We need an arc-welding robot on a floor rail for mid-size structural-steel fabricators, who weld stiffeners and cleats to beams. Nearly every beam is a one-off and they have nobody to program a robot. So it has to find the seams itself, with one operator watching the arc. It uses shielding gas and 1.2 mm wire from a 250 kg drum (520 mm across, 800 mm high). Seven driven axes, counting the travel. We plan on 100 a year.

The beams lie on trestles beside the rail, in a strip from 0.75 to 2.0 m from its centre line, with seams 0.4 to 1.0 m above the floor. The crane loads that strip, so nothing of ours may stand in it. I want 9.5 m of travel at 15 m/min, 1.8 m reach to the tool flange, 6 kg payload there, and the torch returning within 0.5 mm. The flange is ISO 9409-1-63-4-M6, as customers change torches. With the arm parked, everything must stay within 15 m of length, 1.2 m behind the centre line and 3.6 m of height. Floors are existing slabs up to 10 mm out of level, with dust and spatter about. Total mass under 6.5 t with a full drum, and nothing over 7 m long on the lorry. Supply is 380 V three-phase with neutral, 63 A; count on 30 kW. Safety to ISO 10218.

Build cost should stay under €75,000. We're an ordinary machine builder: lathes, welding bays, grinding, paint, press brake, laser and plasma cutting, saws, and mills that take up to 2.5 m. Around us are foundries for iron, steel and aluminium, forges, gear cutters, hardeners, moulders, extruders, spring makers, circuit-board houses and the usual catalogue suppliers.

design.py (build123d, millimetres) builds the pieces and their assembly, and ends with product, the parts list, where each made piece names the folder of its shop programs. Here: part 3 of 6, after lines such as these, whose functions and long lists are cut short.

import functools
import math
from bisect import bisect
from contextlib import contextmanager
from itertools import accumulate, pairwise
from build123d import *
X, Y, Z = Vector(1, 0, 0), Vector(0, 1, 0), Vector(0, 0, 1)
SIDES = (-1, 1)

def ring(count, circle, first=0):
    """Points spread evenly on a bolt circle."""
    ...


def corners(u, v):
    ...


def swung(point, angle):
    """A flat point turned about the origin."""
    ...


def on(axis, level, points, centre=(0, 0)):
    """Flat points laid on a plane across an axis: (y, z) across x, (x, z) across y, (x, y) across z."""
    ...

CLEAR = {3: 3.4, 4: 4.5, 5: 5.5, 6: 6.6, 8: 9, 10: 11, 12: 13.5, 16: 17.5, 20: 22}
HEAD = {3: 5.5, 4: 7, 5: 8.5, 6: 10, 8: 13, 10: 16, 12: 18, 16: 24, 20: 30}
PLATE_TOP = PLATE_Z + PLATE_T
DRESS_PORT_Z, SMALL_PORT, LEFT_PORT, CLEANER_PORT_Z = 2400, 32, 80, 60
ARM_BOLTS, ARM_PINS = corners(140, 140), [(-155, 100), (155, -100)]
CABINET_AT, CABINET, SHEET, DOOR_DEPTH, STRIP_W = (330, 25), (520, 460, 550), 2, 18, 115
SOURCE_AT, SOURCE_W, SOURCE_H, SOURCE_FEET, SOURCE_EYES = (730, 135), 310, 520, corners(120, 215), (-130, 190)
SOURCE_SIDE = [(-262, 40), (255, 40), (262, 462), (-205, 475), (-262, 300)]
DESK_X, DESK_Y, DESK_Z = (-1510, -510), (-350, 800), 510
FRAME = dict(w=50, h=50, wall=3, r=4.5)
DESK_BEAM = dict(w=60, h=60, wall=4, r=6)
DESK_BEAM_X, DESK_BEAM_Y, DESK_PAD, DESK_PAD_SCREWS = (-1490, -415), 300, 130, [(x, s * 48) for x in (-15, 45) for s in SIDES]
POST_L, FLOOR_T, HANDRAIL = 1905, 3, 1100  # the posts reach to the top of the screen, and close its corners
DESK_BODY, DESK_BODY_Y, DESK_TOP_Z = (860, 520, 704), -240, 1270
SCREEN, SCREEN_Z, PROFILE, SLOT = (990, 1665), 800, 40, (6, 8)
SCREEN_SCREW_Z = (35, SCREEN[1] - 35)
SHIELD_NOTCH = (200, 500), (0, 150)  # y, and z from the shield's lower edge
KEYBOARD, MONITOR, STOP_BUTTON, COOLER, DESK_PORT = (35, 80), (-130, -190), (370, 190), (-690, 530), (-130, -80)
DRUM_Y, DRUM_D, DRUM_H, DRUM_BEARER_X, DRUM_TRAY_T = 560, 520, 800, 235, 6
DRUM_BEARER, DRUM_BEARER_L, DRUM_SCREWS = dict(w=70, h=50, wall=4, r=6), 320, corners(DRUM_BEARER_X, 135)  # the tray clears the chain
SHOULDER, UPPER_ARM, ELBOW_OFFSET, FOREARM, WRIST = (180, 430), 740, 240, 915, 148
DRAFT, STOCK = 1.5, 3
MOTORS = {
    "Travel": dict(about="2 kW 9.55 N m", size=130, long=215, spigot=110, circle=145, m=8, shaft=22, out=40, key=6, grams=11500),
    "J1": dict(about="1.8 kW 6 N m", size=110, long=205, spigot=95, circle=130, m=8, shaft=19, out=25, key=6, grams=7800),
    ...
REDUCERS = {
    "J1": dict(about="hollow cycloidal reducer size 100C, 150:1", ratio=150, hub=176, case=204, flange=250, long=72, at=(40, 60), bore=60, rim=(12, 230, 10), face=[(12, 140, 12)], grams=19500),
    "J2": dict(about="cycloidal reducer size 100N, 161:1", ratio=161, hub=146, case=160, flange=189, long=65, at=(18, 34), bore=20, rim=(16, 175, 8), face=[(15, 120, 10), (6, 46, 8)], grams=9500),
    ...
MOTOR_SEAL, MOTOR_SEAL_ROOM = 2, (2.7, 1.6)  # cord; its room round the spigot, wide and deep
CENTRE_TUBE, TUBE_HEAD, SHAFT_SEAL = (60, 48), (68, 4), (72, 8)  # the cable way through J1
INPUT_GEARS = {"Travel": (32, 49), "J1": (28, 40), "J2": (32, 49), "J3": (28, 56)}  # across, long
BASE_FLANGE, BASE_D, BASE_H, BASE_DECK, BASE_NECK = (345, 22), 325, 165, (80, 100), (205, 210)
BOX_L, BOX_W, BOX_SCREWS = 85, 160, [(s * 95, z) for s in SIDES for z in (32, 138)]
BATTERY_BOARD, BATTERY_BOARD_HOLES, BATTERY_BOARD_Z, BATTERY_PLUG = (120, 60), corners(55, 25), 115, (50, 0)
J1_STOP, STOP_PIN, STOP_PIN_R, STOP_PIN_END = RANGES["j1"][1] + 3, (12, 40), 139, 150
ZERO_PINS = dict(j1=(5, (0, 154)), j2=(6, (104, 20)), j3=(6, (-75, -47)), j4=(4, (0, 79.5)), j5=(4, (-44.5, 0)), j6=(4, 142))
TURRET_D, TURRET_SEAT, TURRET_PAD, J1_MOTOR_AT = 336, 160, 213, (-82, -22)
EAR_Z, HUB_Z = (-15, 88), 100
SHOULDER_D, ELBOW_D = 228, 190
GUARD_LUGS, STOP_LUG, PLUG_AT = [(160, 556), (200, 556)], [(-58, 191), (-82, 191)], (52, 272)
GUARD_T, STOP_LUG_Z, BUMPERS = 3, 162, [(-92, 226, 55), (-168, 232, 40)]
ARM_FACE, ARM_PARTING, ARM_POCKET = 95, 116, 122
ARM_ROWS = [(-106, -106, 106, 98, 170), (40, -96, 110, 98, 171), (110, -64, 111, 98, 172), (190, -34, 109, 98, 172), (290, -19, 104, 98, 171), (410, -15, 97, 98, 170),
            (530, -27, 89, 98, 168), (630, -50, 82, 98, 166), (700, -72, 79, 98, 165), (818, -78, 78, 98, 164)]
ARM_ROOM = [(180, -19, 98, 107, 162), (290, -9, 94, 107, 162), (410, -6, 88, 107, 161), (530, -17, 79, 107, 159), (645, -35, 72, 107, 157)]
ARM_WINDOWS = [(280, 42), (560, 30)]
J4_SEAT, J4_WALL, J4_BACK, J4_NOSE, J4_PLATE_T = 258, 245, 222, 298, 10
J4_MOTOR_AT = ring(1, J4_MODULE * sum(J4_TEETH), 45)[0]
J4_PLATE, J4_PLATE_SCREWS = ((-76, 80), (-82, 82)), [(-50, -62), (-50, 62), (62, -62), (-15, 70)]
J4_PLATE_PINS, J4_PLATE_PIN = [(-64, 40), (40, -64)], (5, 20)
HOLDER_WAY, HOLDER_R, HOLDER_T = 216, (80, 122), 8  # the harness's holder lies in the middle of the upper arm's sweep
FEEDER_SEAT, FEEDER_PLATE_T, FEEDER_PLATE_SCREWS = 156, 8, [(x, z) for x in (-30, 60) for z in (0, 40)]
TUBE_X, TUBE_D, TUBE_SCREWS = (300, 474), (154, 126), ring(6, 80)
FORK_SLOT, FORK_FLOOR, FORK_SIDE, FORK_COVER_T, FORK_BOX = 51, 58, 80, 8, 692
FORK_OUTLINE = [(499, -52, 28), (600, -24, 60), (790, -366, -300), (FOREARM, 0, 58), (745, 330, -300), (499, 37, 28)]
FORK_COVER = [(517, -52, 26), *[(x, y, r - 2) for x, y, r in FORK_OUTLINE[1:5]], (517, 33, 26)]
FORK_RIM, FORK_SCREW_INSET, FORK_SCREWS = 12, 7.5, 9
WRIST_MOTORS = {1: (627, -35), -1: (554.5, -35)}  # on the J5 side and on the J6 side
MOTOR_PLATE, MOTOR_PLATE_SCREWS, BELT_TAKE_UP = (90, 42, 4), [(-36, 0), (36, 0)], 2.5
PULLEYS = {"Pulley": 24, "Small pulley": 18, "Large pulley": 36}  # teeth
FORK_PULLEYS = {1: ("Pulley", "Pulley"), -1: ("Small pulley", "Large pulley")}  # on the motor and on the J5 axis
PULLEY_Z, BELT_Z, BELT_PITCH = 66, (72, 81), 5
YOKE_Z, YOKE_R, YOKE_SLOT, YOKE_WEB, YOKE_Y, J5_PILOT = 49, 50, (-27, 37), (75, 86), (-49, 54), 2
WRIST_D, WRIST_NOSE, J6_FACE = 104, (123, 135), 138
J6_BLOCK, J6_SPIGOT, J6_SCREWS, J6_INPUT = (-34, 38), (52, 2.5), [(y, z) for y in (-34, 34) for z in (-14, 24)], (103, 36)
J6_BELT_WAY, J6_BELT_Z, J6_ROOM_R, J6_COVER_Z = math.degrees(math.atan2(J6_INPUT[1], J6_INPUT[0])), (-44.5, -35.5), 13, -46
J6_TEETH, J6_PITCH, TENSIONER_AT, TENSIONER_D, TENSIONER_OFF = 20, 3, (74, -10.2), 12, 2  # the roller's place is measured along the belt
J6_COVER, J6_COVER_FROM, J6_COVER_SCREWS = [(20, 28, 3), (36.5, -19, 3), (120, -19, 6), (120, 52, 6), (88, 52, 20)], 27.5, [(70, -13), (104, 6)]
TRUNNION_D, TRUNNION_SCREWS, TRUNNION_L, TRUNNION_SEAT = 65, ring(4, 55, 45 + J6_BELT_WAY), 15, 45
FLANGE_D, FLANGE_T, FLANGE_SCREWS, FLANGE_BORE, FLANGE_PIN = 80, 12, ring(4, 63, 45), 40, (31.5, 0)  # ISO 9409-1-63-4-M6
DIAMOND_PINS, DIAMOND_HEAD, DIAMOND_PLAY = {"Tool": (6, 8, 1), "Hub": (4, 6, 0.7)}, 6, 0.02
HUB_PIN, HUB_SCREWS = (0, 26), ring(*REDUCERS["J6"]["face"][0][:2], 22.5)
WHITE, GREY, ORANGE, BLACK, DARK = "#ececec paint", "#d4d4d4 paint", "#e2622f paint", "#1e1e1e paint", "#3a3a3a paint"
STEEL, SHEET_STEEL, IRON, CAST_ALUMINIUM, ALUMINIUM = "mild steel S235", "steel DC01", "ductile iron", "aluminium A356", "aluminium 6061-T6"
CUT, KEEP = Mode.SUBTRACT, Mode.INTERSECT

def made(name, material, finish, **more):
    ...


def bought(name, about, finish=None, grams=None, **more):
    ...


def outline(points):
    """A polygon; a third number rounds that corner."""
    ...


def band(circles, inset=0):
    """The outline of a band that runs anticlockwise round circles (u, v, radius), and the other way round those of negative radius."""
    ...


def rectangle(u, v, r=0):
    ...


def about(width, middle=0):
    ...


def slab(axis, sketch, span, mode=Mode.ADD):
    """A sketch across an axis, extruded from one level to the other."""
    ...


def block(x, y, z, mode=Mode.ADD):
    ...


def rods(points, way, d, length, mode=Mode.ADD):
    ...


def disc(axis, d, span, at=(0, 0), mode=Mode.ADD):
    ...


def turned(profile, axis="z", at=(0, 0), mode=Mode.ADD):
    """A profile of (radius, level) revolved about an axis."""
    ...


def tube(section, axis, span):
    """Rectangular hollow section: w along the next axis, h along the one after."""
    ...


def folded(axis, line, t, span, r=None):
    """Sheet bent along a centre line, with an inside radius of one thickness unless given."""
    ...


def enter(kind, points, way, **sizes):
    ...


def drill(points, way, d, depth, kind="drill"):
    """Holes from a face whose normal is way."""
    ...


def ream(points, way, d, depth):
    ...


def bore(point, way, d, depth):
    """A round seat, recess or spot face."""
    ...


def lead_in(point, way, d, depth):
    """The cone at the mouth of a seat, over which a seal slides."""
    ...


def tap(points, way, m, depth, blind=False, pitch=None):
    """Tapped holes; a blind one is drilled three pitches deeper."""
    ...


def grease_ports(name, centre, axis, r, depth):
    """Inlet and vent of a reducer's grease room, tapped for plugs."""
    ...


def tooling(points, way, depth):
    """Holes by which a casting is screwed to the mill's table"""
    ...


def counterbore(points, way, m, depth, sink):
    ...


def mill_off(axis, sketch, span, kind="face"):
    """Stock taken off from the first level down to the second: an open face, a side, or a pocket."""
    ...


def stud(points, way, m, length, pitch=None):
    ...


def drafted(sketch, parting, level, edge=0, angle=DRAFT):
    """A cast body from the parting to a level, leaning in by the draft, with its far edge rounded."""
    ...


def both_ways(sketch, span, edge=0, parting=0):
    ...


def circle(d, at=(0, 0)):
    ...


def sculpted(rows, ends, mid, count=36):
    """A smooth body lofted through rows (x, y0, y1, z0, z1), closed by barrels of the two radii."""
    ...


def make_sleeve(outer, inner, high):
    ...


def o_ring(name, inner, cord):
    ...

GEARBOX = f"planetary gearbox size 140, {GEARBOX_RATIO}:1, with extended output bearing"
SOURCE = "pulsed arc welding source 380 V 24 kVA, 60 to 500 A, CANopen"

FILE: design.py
@bought("Source side", SOURCE, "#454a4d paint", 2400)
def make_source_side():
    with BuildPart() as p:
        slab("x", outline(SOURCE_SIDE), about(3))
    return p.part


@bought("Source screw", SOURCE, "zinc steel", 4)
def make_source_screw():
    with BuildPart() as p:
        turned([(0, 0), (7, 0), (7, 3, 2), (0, 3)])
    return p.part


@bought("Source display", SOURCE, "#9a9a9a plastic", 600)
def make_source_display():
    lean = math.atan2(80, SOURCE_H - 305)
    with BuildPart() as p:
        face = Plane((0, -253.5, 403), x_dir=X, z_dir=(0, -math.cos(lean), math.sin(lean)))
        extrude(outline([(-85, -84, 8), (85, -84, 8), (118, -58, 8), (110, 80, 12), (-110, 80, 12), (-118, -58, 8)]).moved(face.location * Pos(0, 0, -6)), 8, dir=face.z_dir)
        with Locations(face):
            with Locations((-55, 52, 2), (30, 52, 2)):
                Box(52, 26, 3)
            with Locations((88, 50, 6), *[(x, y, 2) for x in range(-75, 76, 30) for y in (-55, -15)]):
                Cylinder(8, 10)
    return p.part


@bought("Source socket", SOURCE, "#181818 plastic", 150)
def make_source_socket():
    with BuildPart() as p:
        turned([(9, 0), (30, 0), (30, 14), (22, 22), (9, 22)])
    return p.part


def make_eye_bolt(m, length):
    with BuildPart() as p:
        turned([(0, 0), (1.25 * m, 0), (1.25 * m, 0.3 * m), (0.8 * m, 0.9 * m), (0, 0.9 * m)])
        with Locations(Plane((0, 0, 2.4 * m), z_dir=X)):
            Torus(1.75 * m, m / 2)
        stud([(0, 0, 0)], -Z, m, length)
    return p.part


bought("Source eye", "eye bolt DIN 580 M10", "zinc steel", 100)(lambda: make_eye_bolt(10, 15))
bought("Controller eye", "eye bolt DIN 580 M8", "zinc steel", 60)(lambda: make_eye_bolt(8, 13))


# ======== Operator's platform and wire drum

DESK_W, DESK_L = DESK_X[1] - DESK_X[0], DESK_Y[1] - DESK_Y[0]
TUBE_W = FRAME["w"]


def make_length(section, length):
    with BuildPart() as p:
        tube(section, "x", about(length))
    return p.part


@made("Desk beam", STEEL, GREY)
def make_desk_beam():
    return make_length(DESK_BEAM, DESK_BEAM_X[1] - DESK_BEAM_X[0])


@made("Desk side tube", STEEL, GREY)
def make_desk_side_tube():
    return make_length(FRAME, DESK_L)


@made("Desk cross tube", STEEL, GREY)
def make_desk_cross_tube():
    return make_length(FRAME, DESK_W - 2 * TUBE_W)


@made("Desk rail", STEEL, GREY)
def make_desk_rail():
    return make_length(FRAME, DESK_L - 2 * TUBE_W)


@made("Desk post", STEEL, GREY)
def make_desk_post():
    with BuildPart() as p:
        tube(FRAME, "z", (0, POST_L))
        drill([(0, -TUBE_W / 2, SCREEN_Z + z - DESK_Z - TUBE_W) for z in SCREEN_SCREW_Z], -Y, CLEAR[6], FRAME["wall"])
    return p.part


@made("Desk pad", STEEL, GREY)
def make_desk_pad():
    high = DESK_Z - DESK_BEAM["h"] - PLATE_TOP
    with BuildPart() as p:
        block(about(DESK_PAD), about(DESK_PAD), (0, high))
        drill(on("z", high, DESK_PAD_SCREWS), Z, CLEAR[12], high)
    return p.part


COOLER_SCREWS = corners(70, 205)
DESK_MIDDLE = (sum(DESK_X) / 2, sum(DESK_Y) / 2)


@made("Desk floor", STEEL, GREY)
def make_desk_floor():
    with BuildPart() as p:
        block(about(DESK_W - TUBE_W), about(DESK_L - 10), (0, FLOOR_T))
        for x, y in corners(DESK_W / 2, DESK_L / 2):
            block(about(2 * TUBE_W + 20, x), about(2 * TUBE_W + 20, y), (0, FLOOR_T), CUT)
        drill(on("z", FLOOR_T, COOLER_SCREWS, (COOLER[0] - DESK_MIDDLE[0], COOLER[1] - DESK_MIDDLE[1])), Z, CLEAR[6], FLOOR_T)
    return p.part


@made("Desk body", SHEET_STEEL, "#c8c8c8 paint")
def make_desk_body():
    t, (wide, deep, high) = SHEET, DESK_BODY
    side = wide / 2 - t / 2
    with BuildPart() as p:
        folded("z", [(-side, deep), (-side, t / 2), (side, t / 2), (side, deep)], t, (0, high))
        slab("y", rectangle(about(wide - 70), (-20, 165), 8), (0, t), CUT)
    return p.part


KEYBOARD_SCREWS, MONITOR_SCREWS = [(-170, 0), (170, 0)], [(-50, 0), (50, 0)]


@made("Desk top", SHEET_STEEL, "#dcdcdc paint")
def make_desk_top():
    t, u, v = FLOOR_T, DESK_BODY[0] / 2 + 12, DESK_BODY[1] / 2 + 12
    with BuildPart() as p:
        folded("y", [(-u, -30), (-u, -t / 2), (u, -t / 2), (u, -30)], t, about(2 * v - 3 * t))
        folded("x", [(-v, -30), (-v, -t / 2), (v, -t / 2), (v, -30)], t, about(2 * u - 3 * t))
        rods(on("z", -t, KEYBOARD_SCREWS, KEYBOARD) + on("z", -t, MONITOR_SCREWS, MONITOR), Z, 6, t, CUT)
        rods(on("z", -t, [STOP_BUTTON]), Z, 22.5, t, CUT)
        rods(on("z", -t, [DESK_PORT]), Z, SMALL_PORT, t, CUT)
    return p.part


KEYBOARD_UNIT = "sealed industrial keyboard with touch pad, USB"


@bought("Keyboard", KEYBOARD_UNIT, "#242424 plastic", 900)
def make_keyboard():
    with BuildPart() as p:
        slab("z", rectangle(about(400), about(165), 8), (0, 14))
        tap(on("z", 0, KEYBOARD_SCREWS), -Z, 5, 10)
    return p.part


@bought("Keys", KEYBOARD_UNIT, "#d8d8d8 plastic", 200)
def make_keys():
    with BuildPart() as p:
        block((-95, 185), (-60, 60), (14, 16))
        with Locations((45, 0, 18)), GridLocations(23, 23, 12, 5):
            Box(19, 19, 4)
    return p.part


@bought("Monitor", "panel computer 19 inch on a stand, 24 V 60 W", "#242424 plastic", 5200)
def make_monitor():
    with BuildPart() as p:
        slab("z", rectangle(about(180), about(110), 12), (0, 12))
        block(about(60), (-35, -10), (12, 220))
        slab("y", rectangle(about(440), (80, 370), 8), (-10, 25))
        tap(on("z", 0, MONITOR_SCREWS), -Z, 5, 10)
    return p.part

@bought("Torch cooler", "water cooler for the torch, 380 V 260 W, 1.5 kW of cooling", GREY, 18000)
def make_torch_cooler():
    with BuildPart() as p:
        slab("z", rectangle(about(180), about(440), 6), (0, 4))
        slab("y", rectangle(about(200), (4, 340), 10), about(380))
        disc("z", 50, (340, 360), (0, 120))
        drill(on("z", 4, COOLER_SCREWS), Z, CLEAR[6], 4)
    return p.part


def screen_profile():
    """Aluminium profile 40 x 40 with a slot in each side."""
    half, (wide, deep) = PROFILE / 2, SLOT
    side = [(half, -half), (half, -wide / 2), (half - deep, -wide / 2), (half - deep, wide / 2), (half, wide / 2)]
    return [(u * c - v * s, u * s + v * c) for c, s in ((1, 0), (0, 1), (-1, 0), (0, -1)) for u, v in side]


@made("Screen upright", "aluminium 6063-T6", "#d8d8d8 aluminium")
def make_screen_upright():
    with BuildPart() as p:
        slab("z", outline(screen_profile()), (0, SCREEN[1]))
        drill([(0, -PROFILE / 2, z) for z in SCREEN_SCREW_Z], -Y, CLEAR[6], PROFILE)
        drill([(PROFILE / 2, 0, z) for z in (PROFILE / 2, SCREEN[1] - PROFILE / 2)], X, CLEAR[8], PROFILE)
    return p.part


@made("Screen bar", "aluminium 6063-T6", "#d8d8d8 aluminium")
def make_screen_bar():
    half = SCREEN[0] / 2 - PROFILE
    with BuildPart() as p:
        slab("x", outline(screen_profile()), (-half, half))
        for s in SIDES:
            tap([(s * half, 0, 0)], X * s, 8, 24, blind=True)
    return p.part


@made("Screen pane", "PC", "#452c29 plastic")
def make_screen_pane():
    into = 2 * (PROFILE - SLOT[1]) + 1
    with BuildPart() as p:
        block(about(SCREEN[0] - into), about(SLOT[0] - 1), about(SCREEN[1] - into))
        for x, z in corners(SCREEN[0] / 2, SCREEN[1] / 2):
            block(about(2 * PROFILE + 2, x), about(SLOT[0]), about(2 * PROFILE + 2, z), CUT)
    return p.part


@made("Side shield", SHEET_STEEL, GREY)
def make_side_shield():
    """It hides the arc from the side; leads and hoses pass through its notch."""
    with BuildPart() as p:
        block((0, SHEET), DESK_Y, (0, SCREEN[1]))
        block((0, SHEET), *SHIELD_NOTCH, CUT)
    return p.part


@made("Drum bearer", STEEL, GREY)
def make_drum_bearer():
    with BuildPart() as p:
        tube(DRUM_BEARER, "y", about(DRUM_BEARER_L))
        drill([(0, y, DRUM_BEARER["w"] / 2) for x, y in DRUM_SCREWS if x > 0], Z, CLEAR[6], DRUM_BEARER["wall"])
    return p.part


HOOP_BORE, HOOP_T, HOOP_Z = DRUM_D + 10, 4, (320, 360)


@made("Drum tray", STEEL, GREY)
def make_drum_tray():
    with BuildPart() as p:
        disc("z", 584, (0, DRUM_TRAY_T))
        disc("z", 300, (0, DRUM_TRAY_T), mode=CUT)
        rods(on("z", 0, DRUM_SCREWS), Z, 7, DRUM_TRAY_T, CUT)
    return p.part


@made("Drum post", STEEL, GREY)
def make_drum_post():
    with BuildPart() as p:
        block((0, 6), about(30), (0, HOOP_Z[1]))
    return p.part


@made("Drum hoop", STEEL, GREY)
def make_drum_hoop():
    return make_sleeve(HOOP_BORE + 2 * HOOP_T, HOOP_BORE, HOOP_Z[1] - HOOP_Z[0])


DRUM = "drum of welding wire 1.2 mm, 250 kg, with its hood"


@bought("Wire drum", DRUM, "#c08a5a paint", 258000)
def make_wire_drum():
    r = DRUM_D / 2
    with BuildPart() as p:
        turned([(0, 0), (r, 0), (r, DRUM_H), (r - 5, DRUM_H), (r - 5, 620), (170, 620), (170, 8), (0, 8)])
    return p.part


@bought("Drum hood", DRUM, "#e8dcd4 plastic", 1200)
def make_drum_hood():
    r = DRUM_D / 2
    with BuildPart() as p:
        turned([(r, DRUM_H), (r, DRUM_H + 15), (22, DRUM_H + 300), (14, DRUM_H + 340), (6, DRUM_H + 340), (6, DRUM_H + 300), (r - 5, DRUM_H + 12), (r - 5, DRUM_H)])
    return p.part


# ======== Servo motors: the flange's face on z = 0, the shaft toward -z


def flange_t(motor):
    return max(4.5, 1.5 * motor["m"])


def motor_section(motor, less=0):
    """An octagon that leaves the flange's screws free."""
    half = motor["size"] / 2 - less
    cut = min(motor["circle"] / 2 - HEAD[motor["m"]] / 2 - 1, half * 1.15) * math.sqrt(2) - half
    return outline([(half, -cut), (half, cut), (cut, half), (-cut, half), (-half, cut), (-half, -cut), (-cut, -half), (cut, -half)])


def make_stator(motor):
    size, long, t = motor["size"], motor["long"], flange_t(motor)
    with BuildPart() as p:
        slab("z", rectangle(about(size), about(size), size / 8), (0, t))
        slab("z", motor_section(motor), (t, 0.62 * long))
        disc("z", motor["spigot"] - 0.03, (-5 if size > 100 else -2.5, 0))
        if size > 100:
            with Locations((0, 0, 0.34 * long)), PolarLocations(size / 2, 4), GridLocations(1, size / 9, 1, 3):
                Box(6, 5, 0.45 * long, mode=CUT)  # cooling grooves
        disc("z", 0.5 * size, (t + 3, 0.57 * long), mode=CUT)
        disc("z", motor["shaft"] + 0.1, (-6, long), mode=CUT)
        drill(on("z", t, ring(4, motor["circle"], 45)), Z, CLEAR[motor["m"]], t)
    return p.part


def make_rotor(motor):
    size, long, r = motor["size"], motor["long"], motor["shaft"] / 2
    with BuildPart() as p:
        disc("z", 2 * r, (-motor["out"], 0.93 * long))
        disc("z", 0.5 * size - 1, (flange_t(motor) + 3.1, 0.57 * long - 0.1))  # magnets
        disc("z", 0.6 * size, (0.7 * long, 0.73 * long))  # brake disc
        disc("z", 0.45 * size, (0.9 * long, 0.9 * long + 1))  # code disc
        if motor["key"]:
            block((0, r + 2.5), about(motor["key"] - 0.02), (2 - motor["out"], -7))  # key DIN 6885
            tap([(0, 0, -motor["out"])], -Z, 6, 16)
        else:
            block((r - 0.5, r), about(2 * r), (-motor["out"], -4), CUT)
    return p.part


def make_brake(motor):
    size, long = motor["size"], motor["long"]
    with BuildPart() as p:
        slab("z", motor_section(motor, size / 40), (0.62 * long, 0.82 * long))
        if size > 100:
            block((size / 2 - 8, size / 2 + 16), about(30), (0.64 * long, 0.8 * long))  # power and brake socket
        else:
            block((0.4 * size, size / 2 + 4), about(10), (0.66 * long, 0.78 * long))
        disc("z", 0.6 * size + 1, (0.7 * long - 0.2, 0.73 * long + 0.2), mode=CUT)
        disc("z", motor["shaft"] + 1, (0, long), mode=CUT)
    return p.part


def make_encoder(motor):
    size, long = motor["size"], motor["long"]
    with BuildPart() as p:
        turned([(0.3 * size, 0.82 * long), (0.42 * size, 0.82 * long), (0.4 * size, long, size / 16), (0, long), (0, 0.95 * long), (0.3 * size, 0.95 * long)])
        if size > 100:
            rods([(0.35 * size, 0, 0.91 * long)], X, 22, 0.15 * size + 10)  # signal socket
        else:
            rods([(0.35 * size, 0, 0.89 * long)], X, 8, 0.15 * size + 4)
    return p.part


def make_input_gear(motor, d, long):
    """The reducer's input gear, keyed to the motor's shaft; its teeth are not drawn."""
    with BuildPart() as p:
        turned([(0, -long), (d / 2 - 1, -long), (d / 2, 1 - long), (d / 2, -6), (0, -6)])
        disc("z", motor["shaft"] + 0.02, (-motor["out"], 0), mode=CUT)
        block((0, motor["shaft"] / 2 + 2.7), about(motor["key"]), (-motor["out"], 0), CUT)
        disc("z", CLEAR[6], (-long, 0), mode=CUT)
        disc("z", 11, (-long, -motor["out"] - 6), mode=CUT)
    return p.part


for axis_name, data in MOTORS.items():
    description = f"AC servo motor {data['about']}, flange {data['size']}, with 24 V spring brake, safety-rated absolute encoder and sealed shaft"
    for part, maker, finish, share in (("stator", make_stator, DARK, 0.6), ("rotor", make_rotor, "steel", 0.2), ("brake", make_brake, DARK, 0.16), ("encoder", make_encoder, "#262626 plastic", 0.04)):
        bought(f"{axis_name} {part}", description, finish, round(share * data["grams"]))(functools.partial(maker, data))

for axis_name, sizes in INPUT_GEARS.items():
    bought(f"{axis_name} input gear", REDUCERS[axis_name]["about"] if axis_name in REDUCERS else GEARBOX, "steel", 120)(functools.partial(make_input_gear, MOTORS[axis_name], *sizes))


# ======== Reducers: the hub's face on z = 0, the rest toward +z

CYCLOIDAL = ("J1", "J2", "J3")
O_RING = 2.5


def main_bearing(unit, play=0):
    """The races by which the case holds the hub."""
    r, deep = unit["hub"] / 2, min(5, unit["hub"] / 30)
    return [(r - deep - play, 0.5 * unit["long"] - play), (r + 1, 0.5 * unit["long"] - play), (r + 1, 0.8 * unit["long"] + play), (r - deep - play, 0.8 * unit["long"] + play)]


def make_reducer_case(name):
    unit = REDUCERS[name]
    r, out, (front, back), long = unit["case"] / 2 - 0.02, unit["flange"] / 2, unit["at"], unit["long"]
    start, inner = 7 if name in CYCLOIDAL else 4, unit["hub"] / 2 + 0.05
    count, bolts, m = unit["rim"]
    with BuildPart() as p:
        turned([(inner, start), (r, start), (r, front), (out, front), (out, back), (r, back), (r, long - 0.7), (r - 0.7, long), (inner, long)])
        turned(main_bearing(unit))
        if name in CYCLOIDAL:
            turned([(r - 2, back + 4), (r + 1, back + 4), (r + 1, back + 7.4), (r - 2, back + 7.4)], mode=CUT)  # O-ring groove
        if name == "J4":  # end wall round the wave generator
            turned([(unit["bore"] / 2, long + 0.5), (inner, long + 0.5), (inner, long), (r - 1, long), (r - 1, long + 4), (unit["bore"] / 2, long + 4)])
        drill(on("z", front, ring(count, bolts)), -Z, CLEAR[m], back - front)
    return p.part


def make_reducer_hub(name):
    unit = REDUCERS[name]
    r, inner, long = unit["hub"] / 2 - 0.02, unit["bore"] / 2, unit["long"]
    with BuildPart() as p:
        turned([(inner, 0), (r - 0.7, 0), (r, 0.7), (r, long), (inner, long)])
        turned(main_bearing(unit, 0.05), mode=CUT)
        if name == "J1":  # hollow centre gear
            gear = math.hypot(*J1_MOTOR_AT) - INPUT_GEARS[name][0] / 2 - 0.5
            turned([(inner, long), (inner + 10, long), (inner + 10, long + 2), (gear, long + 2), (gear, long + 14), (inner, long + 14)])
        elif name in CYCLOIDAL:  # three spur gears on the crankshafts
            planets = ring(3, 0.55 * unit["hub"])
            rods(on("z", long, planets), Z, 16, 14)
            rods(on("z", long + 2, planets), Z, 0.55 * unit["hub"] - INPUT_GEARS[name][0] - 1, 10)
        else:  # the wave generator's race
            disc("z", unit["bore"] + 8, about(6.1, long / 2), mode=CUT)
        for count, bolts, m in unit["face"]:
            tap(on("z", 0, ring(count, bolts)), -Z, m, 2 * m + 2)
    return p.part


J4_GEAR_X, J4_FACE, J4_SHAFT_SCREWS, J4_HOLLOW, J4_SPIGOT = 226, 12, ring(4, 56), 49, 62.02
J5_FACE = YOKE_Z - J5_PILOT


def make_wave_generator(name):
    unit = REDUCERS[name]
    d = unit["bore"] - 0.1
    span = {"J4": (J4_GEAR_X + J4_FACE - 2 - J4_SEAT, unit["long"] + 4), "J5": (2, FORK_SIDE + 3 - J5_FACE)}[name]
    with BuildPart() as p:
        disc("z", d, span)
        disc("z", d + 8, about(6, unit["long"] / 2))
        if name == "J4":
            disc("z", J4_HOLLOW, span, mode=CUT)
            tap(on("z", span[0], J4_SHAFT_SCREWS), -Z, 3, 8)
        else:
            block((d / 2 - 0.5, d), about(d), (span[1] - 13, span[1]), CUT)
    return p.part


for axis_name in (*CYCLOIDAL, "J4", "J5"):
    data = REDUCERS[axis_name]
    case_share, hub_share = (0.3, 0.68) if axis_name in CYCLOIDAL else (0.45, 0.5)
    bought(f"{axis_name} reducer case", data["about"], "steel", round(case_share * data["grams"]))(functools.partial(make_reducer_case, axis_name))
    bought(f"{axis_name} reducer hub", data["about"], "steel", round(hub_share * data["grams"]))(functools.partial(make_reducer_hub, axis_name))
    if axis_name in CYCLOIDAL:
        o_ring(f"{axis_name} seal", data["case"] - 4, O_RING)
        o_ring(f"Motor seal {MOTORS[axis_name]['spigot']}", MOTORS[axis_name]["spigot"], MOTOR_SEAL)
    else:
        bought(f"{axis_name} wave generator", data["about"], "steel", round(0.05 * data["grams"]))(functools.partial(make_wave_generator, axis_name))


# J6's reducer lies in the wrist's frame. Its hub runs through from end to end, so that the torch cable touches nothing faster than the torch.

J6, WORM_R, WHEEL_X = REDUCERS["J6"], 6.8, about(12, J6_INPUT[0])
J6_BACK, J6_PULLEY_L = YOKE_WEB[1] - J6_SPIGOT[1], 11.5


def j6_hub_profile(play=0):
    tube_r, wheel_r, hub_r = J6["bore"] / 2 + 3 + play, J6_INPUT[1] - WORM_R - 0.2 + play, J6["hub"] / 2 - 0.02 + play
    return [(tube_r, J6_BACK), (tube_r, WHEEL_X[0] - play), (wheel_r, WHEEL_X[0] - play), (wheel_r, WHEEL_X[1] + play), (tube_r, WHEEL_X[1] + play),
            (tube_r, WRIST_NOSE[0] + 2 - play), (hub_r, WRIST_NOSE[0] + 2 - play), (hub_r, J6_FACE - 0.5), (hub_r - 0.5, J6_FACE)]


def worm(play=0, mode=Mode.ADD):
    disc("z", 2 * (WORM_R + play), about(30 + 2 * play), J6_INPUT, mode)
    disc("z", 8 + 2 * play, (J6_BLOCK[0] - J6_PULLEY_L, 26 + play), J6_INPUT, mode)


@bought("J6 reducer case", J6["about"], "#dcdcdc paint", round(0.71 * J6["grams"]))
def make_j6_reducer_case():
    pin, at = ZERO_PINS["j6"]
    with BuildPart() as p:
        slab("x", rectangle(YOKE_Y, J6_BLOCK, 6), (YOKE_WEB[1], WRIST_NOSE[0]))
        turned([(0, WRIST_NOSE[0]), (WRIST_D / 2, WRIST_NOSE[0]), (WRIST_D / 2, WRIST_NOSE[1], 2), (0, WRIST_NOSE[1])], "x")
        disc("x", J6_SPIGOT[0] - 0.02, (J6_BACK, YOKE_WEB[1]))
        block((WRIST_NOSE[1], at + 4), (3 - WRIST_D / 2, -FLANGE_D / 2 - 1), about(10))  # lug for the gauge pin
        ream([(at, -WRIST_D / 2, 0)], -Y, pin, 12)
        turned([(0, J6_BACK), *j6_hub_profile(0.05), (0, J6_FACE)], "x", mode=CUT)
        worm(0.05, CUT)
        tap(on("x", YOKE_WEB[1], J6_SCREWS), -X, 6, 9.5)
    return p.part


@bought("J6 reducer hub", J6["about"], "steel", round(0.26 * J6["grams"]))
def make_j6_reducer_hub():
    r = J6["bore"] / 2
    with BuildPart() as p:
        turned([(r, J6_BACK, 2.5), *j6_hub_profile(), (r, J6_FACE)], "x")
        tap(on("x", J6_FACE, HUB_SCREWS), X, 4, 10)
        ream(on("x", J6_FACE, [HUB_PIN]), X, DIAMOND_PINS["Hub"][0], 6)
    return p.part


@bought("J6 worm", J6["about"], "steel", round(0.03 * J6["grams"]))
def make_j6_worm():
    """Its thread is not drawn"""
    with BuildPart() as p:
        worm()
        block((J6_INPUT[0] + 3.5, J6_INPUT[0] + 5), about(8, J6_INPUT[1]), (J6_BLOCK[0] - J6_PULLEY_L, J6_BLOCK[0] - 2), CUT)
    return p.part


# ======== The arm's castings. Each has its shape as cast, its core if any, and is then machined.


def cast_recess(steps, at, top):
    """A stepped round recess (diameter, floor) as the pattern leaves it, with stock all round."""
    profile = [(0, top)]
    for d, floor in steps:
        r, level = d / 2 - STOCK, floor + STOCK
        profile += [(r, profile[-1][1]), (r - (profile[-1][1] - level) * math.tan(math.radians(2 * DRAFT)), level)]
    turned(profile + [(0, profile[-1][1])], at=at, mode=CUT)


def joint_steps(name):
    """The bores of a shoulder or elbow: round the flange, the case's seat, and the gears' room."""
    unit = REDUCERS[name]
    return [(unit["flange"] + 5, HUB_Z - unit["at"][1]), (unit["case"], HUB_Z - unit["long"] - 2), (unit["hub"] - 6, 12)]


def joint_barrel(name, d, at):
    add(both_ways(circle(d + 4, at), (EAR_Z[0] - STOCK, EAR_Z[1] + STOCK), 5))


def motor_seal_seat(motor, point, way):
    d, deep = motor["spigot"] + 2 * MOTOR_SEAL_ROOM[0], MOTOR_SEAL_ROOM[1]
    rods([point], -way, d, deep, CUT)
    enter("bore", [point], way, d=d, depth=deep, blind=True)


def machine_joint(name, d, at):
    unit, motor, steps = REDUCERS[name], MOTORS[name], joint_steps(name)
    count, bolts, m = unit["rim"]
    bore((*at, EAR_Z[1] + STOCK), Z, d + 10, STOCK)
    for wide, floor in steps[:2]:
        bore((*at, EAR_Z[1]), Z, wide, EAR_Z[1] - floor)
    lead_in((*at, steps[0][1]), Z, unit["case"], 2)
    tap(on("z", steps[0][1], ring(count, bolts), at), Z, m, 2 * m + 3, blind=True)
    pin, spot = ZERO_PINS[name.lower()]
    ream(on("z", EAR_Z[1], [swung(spot, 90)], at), Z, pin, 10)
    ream([(*at, steps[2][1] + STOCK)], Z, motor["spigot"], steps[2][1] + 2 * STOCK - EAR_Z[0])  # in line with the case's seat
    tap(on("z", EAR_Z[0], ring(4, motor["circle"]), at), -Z, motor["m"], 16, blind=True)
    motor_seal_seat(motor, (*at, EAR_Z[0]), -Z)
    grease_ports(name, at, "z", d / 2 + 2, (d - steps[2][0]) / 2 + 10)


def wedge(axis, span, reach):
    """Between two faces across an axis that lean together from z = 0 by the draft."""
    lean, (low, high) = reach * math.tan(math.radians(DRAFT)), span
    return outline([(low, 0), (low + lean, -reach), (high - lean, -reach), (high, 0), (high - lean, reach), (low + lean, reach)])


def drum(axis, d, span, at=(0, 0)):
    """A cast cylinder that lies in the parting, with draft on its ends."""
    with BuildPart() as p:
        disc(axis, d, (span[0] - 1, span[1] + 1), at)
        slab("x" if axis == "y" else "y", wedge(axis, span, d / 2 + 1), about(4 * d + 4 * abs(at[0])), KEEP)
    return p.part


def rib(low, high):
    """A cast rib between two rectangles (x, y, z)."""
    loft([rectangle(x, y, 3).moved(Pos(0, 0, z)) for x, y, z in (low, high)], ruled=True)


BASE_ROOM = BASE_D - 28
STOP_RIB = STOP_PIN_R * math.sin(math.radians(J1_STOP)) - STOP_PIN[0] / 2  # half its width where the pin meets it
BASE_TOOLING = ring(8, 250, 22.5)


@functools.cache
def base_core():
    with BuildPart() as p:
        add(both_ways(circle(BASE_ROOM), (-30, BASE_DECK[0] - STOCK), 6, -STOCK))
        add(both_ways(rectangle((14 - BASE_NECK[0], -100), about(170), 12), (-30, BASE_DECK[0] - 8), 6, -STOCK))
        add(drafted(rectangle((15 - BASE_NECK[0], -166), about(166), 10), BASE_DECK[0] - 20, BASE_H - 18, 5))
    return p.part


@functools.cache
def base_pattern():
    (flange, flange_high), (neck, neck_w) = BASE_FLANGE, BASE_NECK
    with BuildPart() as p:
        add(drafted(rectangle(about(flange), about(flange), 22), -STOCK, flange_high, 3))
        add(drafted(circle(BASE_D + 4), -STOCK, BASE_H, 3))
        add(drafted(rectangle((-neck - 5.5, -100), about(neck_w + 8), 8), -STOCK, BASE_H - 3, 3))
        add(drafted(circle(BASE_ROOM), BASE_H, BASE_DECK[1] + 2, 6), mode=CUT)
        add(drafted(circle(REDUCERS["J1"]["hub"] + 24), BASE_DECK[1], BASE_DECK[1] + 7))
        add(drafted(rectangle((STOP_PIN_R - 7, BASE_ROOM / 2 + 4), about(2 * STOP_RIB + 3), 3), BASE_DECK[1], BASE_H - 1))
    return p.part


@made("Arm base", IRON, "#2a2a2a paint")
def make_arm_base():
    unit, neck = REDUCERS["J1"], BASE_NECK[0]
    count, bolts, m = unit["face"][0]
    with BuildPart() as p:
        add(base_pattern())
        add(base_core(), mode=CUT)
        tooling(on("z", BASE_DECK[1] + 2, BASE_TOOLING), Z, 25)
        mill_off("z", rectangle((-neck - 8, 175), about(350)), (-STOCK, 0))
        bore((0, 0, BASE_DECK[0] - STOCK), -Z, bolts + 26, STOCK)
        ream(on("z", 0, ARM_PINS), -Z, 10, 16)
        drill(on("z", 0, ARM_BOLTS), -Z, CLEAR[16], BASE_FLANGE[1])
        bore((0, 0, BASE_DECK[1] + 7), Z, unit["hub"] + 30, STOCK)
        bore((0, 0, BASE_DECK[1] + 4), Z, unit["hub"], 4)
        bore((0, 0, BASE_DECK[1]), Z, *TUBE_HEAD)
        bore((0, 0, BASE_DECK[1] - TUBE_HEAD[1]), Z, CENTRE_TUBE[1] + 4, BASE_DECK[1] - BASE_DECK[0] - TUBE_HEAD[1])
        drill(on("z", BASE_DECK[1], ring(count, bolts)), Z, CLEAR[m], BASE_DECK[1] - BASE_DECK[0])
        drill(on("z", BASE_FLANGE[1], ARM_BOLTS), Z, 30, 2, "counterbore")
        for level in (0, BASE_H):
            mill_off("z", rectangle((-neck - 20, -neck), about(250)), (level, BASE_H / 2), "side")
        drill([(-neck, 0, 40)], -X, 50, 17)
        pin, (x, z) = ZERO_PINS["j1"]
        ream([(x, -z, BASE_H)], Z, pin, 10)
        tap(on("x", -neck, BOX_SCREWS), -X, 5, 12, blind=True)
        tap(on("x", -neck, BATTERY_BOARD_HOLES, (0, BATTERY_BOARD_Z)), -X, 3, 8, blind=True)
    return p.part


TURRET_TOOLING, J1_FLOOR = ring(4, 308, 45), TURRET_SEAT + 28


@functools.cache
def turret_core():
    r = REDUCERS["J1"]["case"] / 2 - STOCK
    with BuildPart() as p:
        turned([(0, TURRET_SEAT - 45), (r, TURRET_SEAT - 45), (r, TURRET_SEAT + 25), (24, TURRET_SEAT + 25), (24, TURRET_PAD + 35), (0, TURRET_PAD + 35)], "y")
    return p.part


@functools.cache
def turret_pattern():
    with BuildPart() as p:
        add(drum("y", TURRET_D, (BASE_H + 3, TURRET_PAD - 3)))
        add(drum("y", 262, (TURRET_SEAT - 5.5, TURRET_SEAT + 20)))
        add(both_ways(rectangle((-141, -26), (TURRET_PAD - 20, TURRET_PAD + 4), 3), (-80, 36)))
        add(both_ways(band([(48, 200, 10), (136, 200, 10), (*SHOULDER, SHOULDER_D / 2 - 6)]), (EAR_Z[0] + 1, 76), 7))
        add(drafted(band([(76, 232, 8), (128, 232, 8), (148, 294, 8), (80, 326, 8)]), 77, 22, 5), mode=CUT)
        joint_barrel("J2", SHOULDER_D, SHOULDER)
        add(drafted(circle(50, PLUG_AT), 0, 84, 5))
        rib(((30, 63), (196, 345), 0), ((34, 52), (196, 211), 142))
        rib(((104, 144), (196, 312), 0), ((106, 124), (196, 213), -104))
        add(drafted(band([(*at, 17) for at in STOP_LUG]), 0, STOP_LUG_Z + STOCK))
        add(both_ways(rectangle((146, 214), (525, 570), 10), (EAR_Z[0] - STOCK, 25), 3))
        cast_recess(joint_steps("J2"), SHOULDER, EAR_Z[1] + STOCK)
    return p.part


@made("Turret", IRON, WHITE)
def make_turret():
    unit, motor = REDUCERS["J1"], MOTORS["J1"]
    count, bolts, m = unit["rim"]
    pad = on("y", TURRET_PAD, [J1_MOTOR_AT])[0]
    with BuildPart() as p:
        add(turret_pattern())
        add(turret_core(), mode=CUT)
        tooling(on("y", BASE_H, TURRET_TOOLING), -Y, TURRET_PAD - BASE_H)
        bore((0, TURRET_SEAT - 6, 0), -Y, 280, 6)
        bore((0, TURRET_SEAT, 0), -Y, unit["case"], J1_FLOOR - TURRET_SEAT)
        lead_in((0, TURRET_SEAT, 0), -Y, unit["case"], 2)
        ream([(0, J1_FLOOR, 0)], -Y, *SHAFT_SEAL)
        lead_in((0, J1_FLOOR, 0), -Y, SHAFT_SEAL[0], 1.2)
        ream([(-STOP_PIN_R, BASE_H + 2, 0)], -Y, STOP_PIN[0], STOP_PIN_END + STOP_PIN[1] - BASE_H - 2)
        pin, spot = ZERO_PINS["j1"]
        ream(on("y", BASE_H + 6, [spot]), -Y, pin, TURRET_PAD - BASE_H - 8)
        bore((0, J1_FLOOR + SHAFT_SEAL[1], 0), -Y, CENTRE_TUBE[0] + 2, 3)
        grease_ports("J1", (0, 0), "y", TURRET_D / 2, (TURRET_D - unit["case"]) / 2 + 3)
        tap(on("y", TURRET_SEAT, ring(count, bolts)), -Y, m, 23, blind=True)
        bore(Vector(pad) + Y * 4, Y, 170, 4)
        bore(pad, Y, motor["spigot"], 6)
        motor_seal_seat(motor, pad, Y)
        bore(pad, Y, 34, TURRET_PAD - J1_FLOOR)
        tap(on("y", TURRET_PAD, ring(4, motor["circle"], 45), J1_MOTOR_AT), Y, motor["m"], 15, blind=True)
        mill_off("z", band([(*SHOULDER, SHOULDER_D / 2 + 4), (SHOULDER[0], 545, 50)]), (EAR_Z[0] - STOCK, EAR_Z[0]), "pocket")
        machine_joint("J2", SHOULDER_D, SHOULDER)
        tap(on("z", EAR_Z[0], GUARD_LUGS), -Z, 6, 12, blind=True)
        mill_off("z", band([(*at, 17) for at in STOP_LUG]), (STOP_LUG_Z + STOCK, STOP_LUG_Z), "pocket")
        tap(on("z", STOP_LUG_Z, STOP_LUG), Z, 6, 12, blind=True)
        bore((*PLUG_AT, 94), Z, 26, 12)
        tap([(*PLUG_AT, 82)], Z, 10, 17, blind=True)  # for the transport lock
    return p.part


ARM_POCKETS = [[(0, 0, 90), (163, -2, 12), (148, 68, 12)], [(UPPER_ARM, 0, 63), (UPPER_ARM - 68, 52, 10), (UPPER_ARM - 72, -22, 10)]]
ARM_TOOLING = [(145, 3), (135, 56), (95, -22), (UPPER_ARM - 74, -22), (UPPER_ARM - 68, 50)]
ARM_HUBS = {"J2": (0, 0), "J3": (UPPER_ARM, 0)}


@functools.cache
def upper_arm_core():
    with BuildPart() as p:
        add(sculpted(ARM_ROOM, (25, 25), 128))
        for x, y in ARM_WINDOWS:
            add(drafted(band([(x - 15, y, 24), (x + 15, y, 24)]), 120, 65))
    return p.part


@functools.cache
def upper_arm_pattern():
    with BuildPart() as p:
        add(sculpted(ARM_ROWS, (-ARM_ROWS[0][0], ARM_ROWS[-1][0] - UPPER_ARM), ARM_PARTING))
        for (name, at), pocket in zip(ARM_HUBS.items(), ARM_POCKETS):
            add(drafted(circle(REDUCERS[name]["hub"] + 22, at), ARM_PARTING - 2, ARM_FACE - STOCK))
            add(drafted(band(pocket), 175, ARM_POCKET + STOCK, 5, 3), mode=CUT)
    return p.part


@made("Upper arm", IRON, WHITE)
def make_upper_arm():
    with BuildPart() as p:
        add(upper_arm_pattern())
        add(upper_arm_core(), mode=CUT)
        tooling(on("z", ARM_POCKET + STOCK, ARM_TOOLING), Z, 28)
        for name, at in ARM_HUBS.items():
            unit = REDUCERS[name]
            bore((*at, ARM_FACE - STOCK), -Z, unit["hub"] + 24, STOCK)
            bore((*at, ARM_FACE), -Z, unit["hub"], HUB_Z - ARM_FACE)
            bore((*at, ARM_POCKET + STOCK), Z, unit["face"][0][1] + 18, STOCK)
            for count, bolts, m in unit["face"]:
                drill(on("z", HUB_Z, ring(count, bolts), at), -Z, CLEAR[m], ARM_POCKET - HUB_Z)
            pin, spot = ZERO_PINS[name.lower()]
            ream(on("z", ARM_FACE, [spot], at), -Z, pin, {"J2": 32, "J3": 70}[name])
    return p.part


J4_AXIS = (ELBOW_OFFSET, 0)
ELBOW_WEB, ELBOW_TOOLING = (26, 36), [(76, 114), (120, 66), (128, 112), (180, 116)]


@functools.cache
def elbow_core():
    nose = REDUCERS["J4"]["flange"] / 2 - 1
    with BuildPart() as p:
        turned([(0, J4_BACK - 40), (48, J4_BACK - 40), (48, J4_WALL), (31, J4_WALL), (31, J4_SEAT + 5), (nose, J4_SEAT + 5), (nose, J4_NOSE + 45), (0, J4_NOSE + 45)], "x", J4_AXIS)
        disc("x", 52, (J4_BACK - STOCK - 1, J4_WALL - 3), (J4_AXIS[0] + J4_MOTOR_AT[0], J4_MOTOR_AT[1]))
        slab("z", band([(-48, 122, 9), (-56, 98, 7), (0, 0, -101), (108, 22, 8), (222, 122, 9)]), (EAR_Z[0] - 30, ELBOW_WEB[0]))
        slab("z", band([(-47, 122, 8), (-55, 99, 6), (0, 0, -102), (36, 106, 7), (34, 122, 8)]), (0, 48))
    return p.part


@functools.cache
def elbow_pattern():
    top = FEEDER_SEAT + STOCK - 9
    with BuildPart() as p:
        add(both_ways(band([(0, 0, ELBOW_D / 2 - 5), (268, top, 9), (-58, top, 9)]), (EAR_Z[0] + 1, 60), 6))
        add(drafted(band([(118, 56, 10), (200, 122, 10), (62, 118, 10)]), 61, ELBOW_WEB[1], 5), mode=CUT)
        joint_barrel("J3", ELBOW_D, (0, 0))
        add(both_ways(rectangle((J4_BACK - STOCK - 1, J4_SEAT - 2), about(174, ELBOW_OFFSET), 10), (-87, 87), 5))
        add(drum("x", 168, (J4_WALL, J4_NOSE + 4), J4_AXIS))
        cast_recess(joint_steps("J3"), (0, 0), EAR_Z[1] + STOCK)
    return p.part


@made("Elbow housing", CAST_ALUMINIUM, WHITE)
def make_elbow_housing():
    unit = REDUCERS["J4"]
    count, bolts, m = unit["face"][0]
    axis = lambda x: (x, *J4_AXIS)
    with BuildPart() as p:
        add(elbow_pattern())
        add(elbow_core(), mode=CUT)
        tooling(on("z", ELBOW_WEB[1], ELBOW_TOOLING), Z, ELBOW_WEB[1] - ELBOW_WEB[0])
        bore((0, 0, EAR_Z[0] - STOCK), -Z, ELBOW_D + 10, STOCK)
        machine_joint("J3", ELBOW_D, (0, 0))
        bore(axis(J4_NOSE + 4), X, 180, 4)
        bore(axis(J4_NOSE), X, unit["flange"] + 4, J4_NOSE - J4_SEAT - 2)
        bore(axis(J4_SEAT + 2), X, unit["hub"], 2)
        bore(axis(J4_SEAT), X, 68, J4_SEAT - J4_WALL)
        drill(on("x", J4_SEAT, ring(count, bolts), J4_AXIS), X, CLEAR[m], J4_SEAT - J4_WALL)
        for s in SIDES:
            mill_off("z", band([(J4_BACK - 10, y, 10) for y in (FEEDER_SEAT + 4, ELBOW_OFFSET + 100)]), (s * 88, 0), "side")
        tap(on("x", J4_BACK, J4_PLATE_SCREWS, J4_AXIS), -X, 5, 12, blind=True)
        ream(on("x", J4_BACK, J4_PLATE_PINS, J4_AXIS), -X, J4_PLATE_PIN[0], J4_PLATE_PIN[1] - J4_PLATE_T + 1)
        pin, spot = ZERO_PINS["j4"]
        ream(on("x", J4_NOSE, [spot], J4_AXIS), X, pin, 8)
        tap(on("z", EAR_Z[0], [swung((HOLDER_R[0], 0), HOLDER_WAY)]), -Z, 6, 12, blind=True)
        mill_off("y", rectangle((-80, 96), (-26, 72), 11), (FEEDER_SEAT + STOCK + 1, FEEDER_SEAT), "pocket")
        tap(on("y", FEEDER_SEAT, FEEDER_PLATE_SCREWS), Y, 8, 18, blind=True)
    return p.part


def fork_screws():
    rim = band(FORK_COVER, FORK_SCREW_INSET).wire()
    return [(round((rim @ ((k + 0.3) / FORK_SCREWS)).X, 1), round((rim @ ((k + 0.3) / FORK_SCREWS)).Y, 1)) for k in range(FORK_SCREWS)]


@functools.cache
def fork_core():
    rear = TUBE_X[1] + 18
    with BuildPart() as p:
        slab("z", band(FORK_OUTLINE, 8), about(2 * FORK_SLOT - 1))
        slab("y", rectangle((rear, FORK_BOX - 9), about(2 * FORK_SLOT), 6), about(300), KEEP)
        disc("x", 56, (rear - 60, rear + 5))
        disc("x", 44, (FORK_BOX - 15, FORK_BOX + 15))
        slab("y", outline([(FORK_BOX, -FORK_SLOT, 36), (FOREARM + 95, -FORK_SLOT), (FOREARM + 95, FORK_SLOT), (FORK_BOX, FORK_SLOT, 36)]), (-120, 100))
    return p.part


@functools.cache
def fork_pattern():
    side, rear = FORK_SIDE + STOCK, TUBE_X[1] - 10
    with BuildPart() as p:
        add(both_ways(band(FORK_OUTLINE), (-side, side)))
        slab("y", outline([(rear, -59), (rear + 38, -side - 4), (1000, -side - 4), (1000, side + 4), (rear + 38, side + 4), (rear, 59)]), about(300), KEEP)
        for s in SIDES:
            add(drafted(band(FORK_COVER, FORK_RIM), s * side, s * (FORK_FLOOR + 2)), mode=CUT)
    return p.part


@made("Wrist fork", CAST_ALUMINIUM, WHITE)
def make_wrist_fork():
    unit, rear = REDUCERS["J5"], TUBE_X[1]
    count, bolts, m = unit["rim"]
    floor_t = FORK_FLOOR - FORK_SLOT + 0.5
    with BuildPart() as p:
        add(fork_pattern())
        add(fork_core(), mode=CUT)
        for s in SIDES:
            mill_off("z", rectangle((rear, FOREARM + 65), (-90, 70)), (s * (FORK_SIDE + STOCK), s * FORK_SIDE))
            mill_off("z", band(FORK_COVER, FORK_RIM + 1.5), (s * (FORK_FLOOR + 2), s * FORK_FLOOR), "pocket")
            for x, y in WRIST_MOTORS.values():
                mill_off("z", band([(x + way * BELT_TAKE_UP, y, 27) for way in SIDES]), (s * FORK_FLOOR, s * (FORK_SLOT - 1)), "pocket")
            tap(on("z", s * FORK_FLOOR, MOTOR_PLATE_SCREWS, WRIST_MOTORS[s]), Z * s, 4, floor_t)
            tap(on("z", s * FORK_SIDE, fork_screws()), Z * s, 4, 10, blind=True)
        ream([(FOREARM, 0, FORK_FLOOR)], Z, unit["case"], floor_t)
        tap(on("z", FORK_FLOOR, ring(count, bolts), (FOREARM, 0)), Z, m, floor_t)
        ream([(FOREARM, 0, -FORK_FLOOR)], -Z, 80.1, floor_t)  # no shoulder: the bearing finds its place, and sets there in retaining compound
        pin, spot = ZERO_PINS["j5"]
        ream(on("z", FORK_FLOOR, [spot], (FOREARM, 0)), Z, pin, floor_t)
        mill_off("x", rectangle((-90, 75), about(150)), (rear - STOCK - 1, rear))
        bore((rear, 0, 0), -X, 62, 6)
        tap(on("x", rear, TUBE_SCREWS), -X, 6, 13, blind=True)
    return p.part


TENSIONER = swung(TENSIONER_AT, J6_BELT_WAY)
TENSIONER_SCREW = swung((TENSIONER_AT[0] + TENSIONER_OFF, TENSIONER_AT[1]), J6_BELT_WAY)

@functools.cache
def wrist_core():
    back, front = YOKE_WEB
    with BuildPart() as p:
        slab("y", rectangle((-YOKE_R - 30, back), YOKE_SLOT, 6), about(2 * YOKE_R + 50))
        turned([(0, back - 7), (26, back - 7), (26, back), (22, back + 5), (22, front + 5), (0, front + 5)], "x")  # bell mouth for the torch cable
        block((front + STOCK, WRIST_NOSE[0] + 30), about(2 * YOKE_R + 50), (J6_BLOCK[0] + STOCK, YOKE_Z + 20))
    return p.part


@functools.cache
def wrist_pattern():
    front = WRIST_NOSE[0] - 8
    return both_ways(band([(0, 0, YOKE_R), (front, YOKE_Y[0] + 8, 8), (front, YOKE_Y[1] - 8, 8)]), about(2 * (YOKE_Z + STOCK)))


@made("Wrist housing", CAST_ALUMINIUM, "#dcdcdc paint")
def make_wrist_housing():
    j5, (pin, spot), floor, cheek = REDUCERS["J5"], ZERO_PINS["j5"], J6_BLOCK[0], YOKE_Z + YOKE_SLOT[0]
    with BuildPart() as p:
        add(wrist_pattern())
        add(wrist_core(), mode=CUT)
        for s in SIDES:
            mill_off("z", rectangle((-YOKE_R - 15, WRIST_NOSE[0] + 12), about(134)), (s * (YOKE_Z + STOCK), s * YOKE_Z), "pocket")
        ream([(0, 0, YOKE_Z)], Z, j5["hub"], J5_PILOT)
        drill(on("z", J5_FACE, ring(*j5["face"][0][:2])), Z, CLEAR[4], J5_FACE - YOKE_SLOT[1] - 2)
        ream(on("z", YOKE_Z, [spot]), Z, pin, 6)
        mill_off("z", rectangle((J6_COVER_FROM, 150), (-100, 60)).moved(Rot(0, 0, J6_BELT_WAY)), (-YOKE_Z, J6_COVER_Z), "pocket")
        mill_off("z", band([(0, 0, J6_ROOM_R), (*J6_INPUT, J6_ROOM_R)]), (-YOKE_Z, floor), "pocket")
        bore((*TENSIONER_SCREW, J6_COVER_Z), -Z, 22, floor - J6_COVER_Z)
        ream([(0, 0, -YOKE_Z)], -Z, TRUNNION_SEAT, cheek)
        bore((0, 0, YOKE_SLOT[1]), -Z, 42, 2)
        tap(on("z", -YOKE_Z, TRUNNION_SCREWS), -Z, 4, 12, blind=True)
        tap([(*TENSIONER_SCREW, floor)], -Z, 4, 6, blind=True)
        tap(on("z", J6_COVER_Z, J6_COVER_SCREWS), -Z, 4, 7, blind=True)
        mill_off("x", rectangle(about(134), (floor - 0.2, YOKE_Z + 15)), (WRIST_NOSE[0], YOKE_WEB[1]), "pocket")
        ream([(YOKE_WEB[1], 0, 0)], X, J6_SPIGOT[0], J6_SPIGOT[1] + 0.5)
        drill(on("x", YOKE_WEB[1], J6_SCREWS), X, CLEAR[6], YOKE_WEB[1] - YOKE_WEB[0])
    return p.part


# ======== The arm's other pieces

CENTRE_L, CENTRE_GROOVE = J1_FLOOR + SHAFT_SEAL[1] + 2 - BASE_DECK[1], (8, 11.4)
CENTRE_R, CENTRE_BORE, CENTRE_RIM = CENTRE_TUBE[0] / 2 - 0.02, CENTRE_TUBE[1] / 2, TUBE_HEAD[0] / 2 - 0.1
CENTRE_OUTSIDE = [(CENTRE_R - 1, CENTRE_L), (CENTRE_R, CENTRE_L - 2), (CENTRE_R, 0), (CENTRE_RIM, 0), (CENTRE_RIM, -TUBE_HEAD[1])]
CENTRE_INSIDE = [(CENTRE_BORE, -TUBE_HEAD[1]), (CENTRE_BORE, CENTRE_L - 2), (CENTRE_BORE + 2, CENTRE_L)]


@made("Centre tube", "steel C45", "steel")
def make_centre_tube():
    """Clamped between base and hub, it keeps J1's grease in and the cables off the gears."""
    with BuildPart() as p:
        turned(CENTRE_OUTSIDE + CENTRE_INSIDE)
        turned([(r, z) for r, levels in ((CENTRE_TUBE[0] / 2 - 2, CENTRE_GROOVE), (CENTRE_RIM, CENTRE_GROOVE[::-1])) for z in levels], mode=CUT)
    return p.part


o_ring("Centre tube seal", CENTRE_TUBE[0] - 4, O_RING)


@bought("Shaft seal", f"radial shaft seal {CENTRE_TUBE[0]} x {SHAFT_SEAL[0]} x {SHAFT_SEAL[1]}, NBR", "black rubber", 16, material="rubber NBR")
def make_shaft_seal():
    lip, r, wide = CENTRE_TUBE[0] / 2, SHAFT_SEAL[0] / 2 + 0.15, SHAFT_SEAL[1]
    with BuildPart() as p:
        turned([(r, 0), (r, wide), (lip + 0.8, wide), (lip + 0.8, 4.5), (lip - 0.25, 2), (lip + 0.8, 1), (lip + 2, 1), (lip + 2, wide - 2), (r - 2, wide - 2), (r - 2, 0)])
    return p.part


TUBE_L = TUBE_X[1] - TUBE_X[0]
# Outside from the rear, and inside from the front: radius, level
TUBE_OUTSIDE = [(84, 0), (84, 14), (TUBE_D[0] / 2, 16), (TUBE_D[0] / 2 - 2, 45), (TUBE_D[1] / 2, TUBE_L - 22), (TUBE_D[1] / 2, TUBE_L), (30.98, TUBE_L), (30.98, TUBE_L + 3.5), (30.48, TUBE_L + 4)]
TUBE_INSIDE = [(25, TUBE_L + 4), (25, TUBE_L - 14), (53, TUBE_L - 14), (58, 30), (58, 0.7), (58.7, 0)]


@made("Forearm tube", ALUMINIUM, WHITE)
def make_forearm_tube():
    count, bolts, m = REDUCERS["J4"]["rim"]
    with BuildPart() as p:
        turned(TUBE_OUTSIDE + TUBE_INSIDE)
        tap(on("z", 0, ring(count, bolts)), -Z, m, 15, blind=True)
        drill(on("z", TUBE_L, TUBE_SCREWS), Z, CLEAR[6], 14)
        pin, spot = ZERO_PINS["j4"]
        ream(on("z", 0, [spot]), -Z, pin, 16)
    return p.part


def make_fork_cover(side):
    """It lies on z = 0, on the side given."""
    t = side * FORK_COVER_T
    with BuildPart() as p:
        slab("z", band(FORK_COVER), (0, t))
        fillet(p.faces().sort_by(Axis.Z)[-1 if side > 0 else 0].edges(), 3)
        mill_off("z", band(FORK_COVER, FORK_RIM + 2), (0, t - side * 3), "pocket")
        counterbore(on("z", t, fork_screws()), Z * side, 4, FORK_COVER_T, 4)
    return p.part


@made("Near fork cover", ALUMINIUM, WHITE)
def make_near_fork_cover():
    return make_fork_cover(1)


@made("Far fork cover", ALUMINIUM, WHITE)
def make_far_fork_cover():
    return make_fork_cover(-1)


@made("Motor plate", STEEL, "zinc steel")
def make_motor_plate():
    motor, (long, wide, t) = MOTORS["Wrist"], MOTOR_PLATE
    with BuildPart() as p:
        slab("z", rectangle(about(long), about(wide), 6), (0, t))
        for x, y in MOTOR_PLATE_SCREWS:  # slots to tension the belt
            slab("z", band([(x + way * BELT_TAKE_UP, y, CLEAR[4] / 2) for way in SIDES]), (0, t), CUT)
        ream([(0, 0, t)], Z, motor["spigot"], t)
        tap(on("z", t, ring(4, motor["circle"], 45)), Z, motor["m"], t)
    return p.part


SET_SCREW_Z = sum(BELT_Z) / 2 - PULLEY_Z


def pulley_r(name):
    return PULLEYS[name] * BELT_PITCH / math.tau - 0.57


def make_pulley(name):
    r, (low, high) = pulley_r(name), (BELT_Z[0] - 0.5 - PULLEY_Z, BELT_Z[1] + 0.5 - PULLEY_Z)
    with BuildPart() as p:
        disc("z", 2 * r, (low, high))
        rods(on("z", low, ring(PULLEYS[name], 2 * r - 1.2)), Z, 3.05, high - low, CUT)
        disc("z", 15, (0, low))
        for span in ((low - 1.5, low), (high, high + 1.5)):
            disc("z", 2 * r + 5, span)
        disc("z", 8, (0, high + 2), mode=CUT)
        tap([(r, 0, SET_SCREW_Z)], X, 4, r - 3)
    return p.part


for label, teeth in PULLEYS.items():
    bought(label, f"timing pulley HTD 5M, {teeth} teeth, 9 wide, bore 8", "aluminium", round(teeth**2 / 12))(functools.partial(make_pulley, label))


def make_belt(wheels, t):
    """Its back; the teeth are left out"""
    with BuildPart() as p:
        slab("z", band(wheels, -t), (0, BELT_Z[1] - BELT_Z[0]))
        slab("z", band(wheels), (0, BELT_Z[1] - BELT_Z[0]), CUT)
    return p.part


def make_fork_belt(side):
    return make_belt([(*at, pulley_r(name)) for at, name in zip((WRIST_MOTORS[side], (FOREARM, 0)), FORK_PULLEYS[side])], 1.7)


J6_PULLEY_R, J6_BELT_T, J6_SET_SCREW_Z = J6_TEETH * J6_PITCH / math.tau - 0.38, 1.2, 6
bought("J5 belt", "toothed belt HTD 700-5M-9", "black rubber", 26, material="rubber CR")(lambda: make_fork_belt(1))
bought("J6 belt", "toothed belt HTD 860-5M-9", "black rubber", 32, material="rubber CR")(lambda: make_fork_belt(-1))
bought("Wrist belt", "toothed belt 279-3GT-9", "black rubber", 6, material="rubber CR")(
    lambda: make_belt([(0, 0, J6_PULLEY_R), (*TENSIONER, -TENSIONER_D / 2 - J6_BELT_T), (*J6_INPUT, J6_PULLEY_R)], J6_BELT_T))


@bought("Wrist pulley", f"timing pulley 3GT, {J6_TEETH} teeth, 9 wide, bore 8, without flanges", "steel", 17)
def make_wrist_pulley():
    r = J6_PULLEY_R
    with BuildPart() as p:
        disc("z", 2 * r, (0.5, J6_PULLEY_L))
        rods(on("z", 0.5, ring(J6_TEETH, 2 * r - 0.6)), Z, 1.7, J6_PULLEY_L, CUT)
        disc("z", 15, (0, 0.5))
        disc("z", 8, (0, J6_PULLEY_L), mode=CUT)
        tap([(r, 0, J6_SET_SCREW_Z)], X, 3, r - 3)
    return p.part
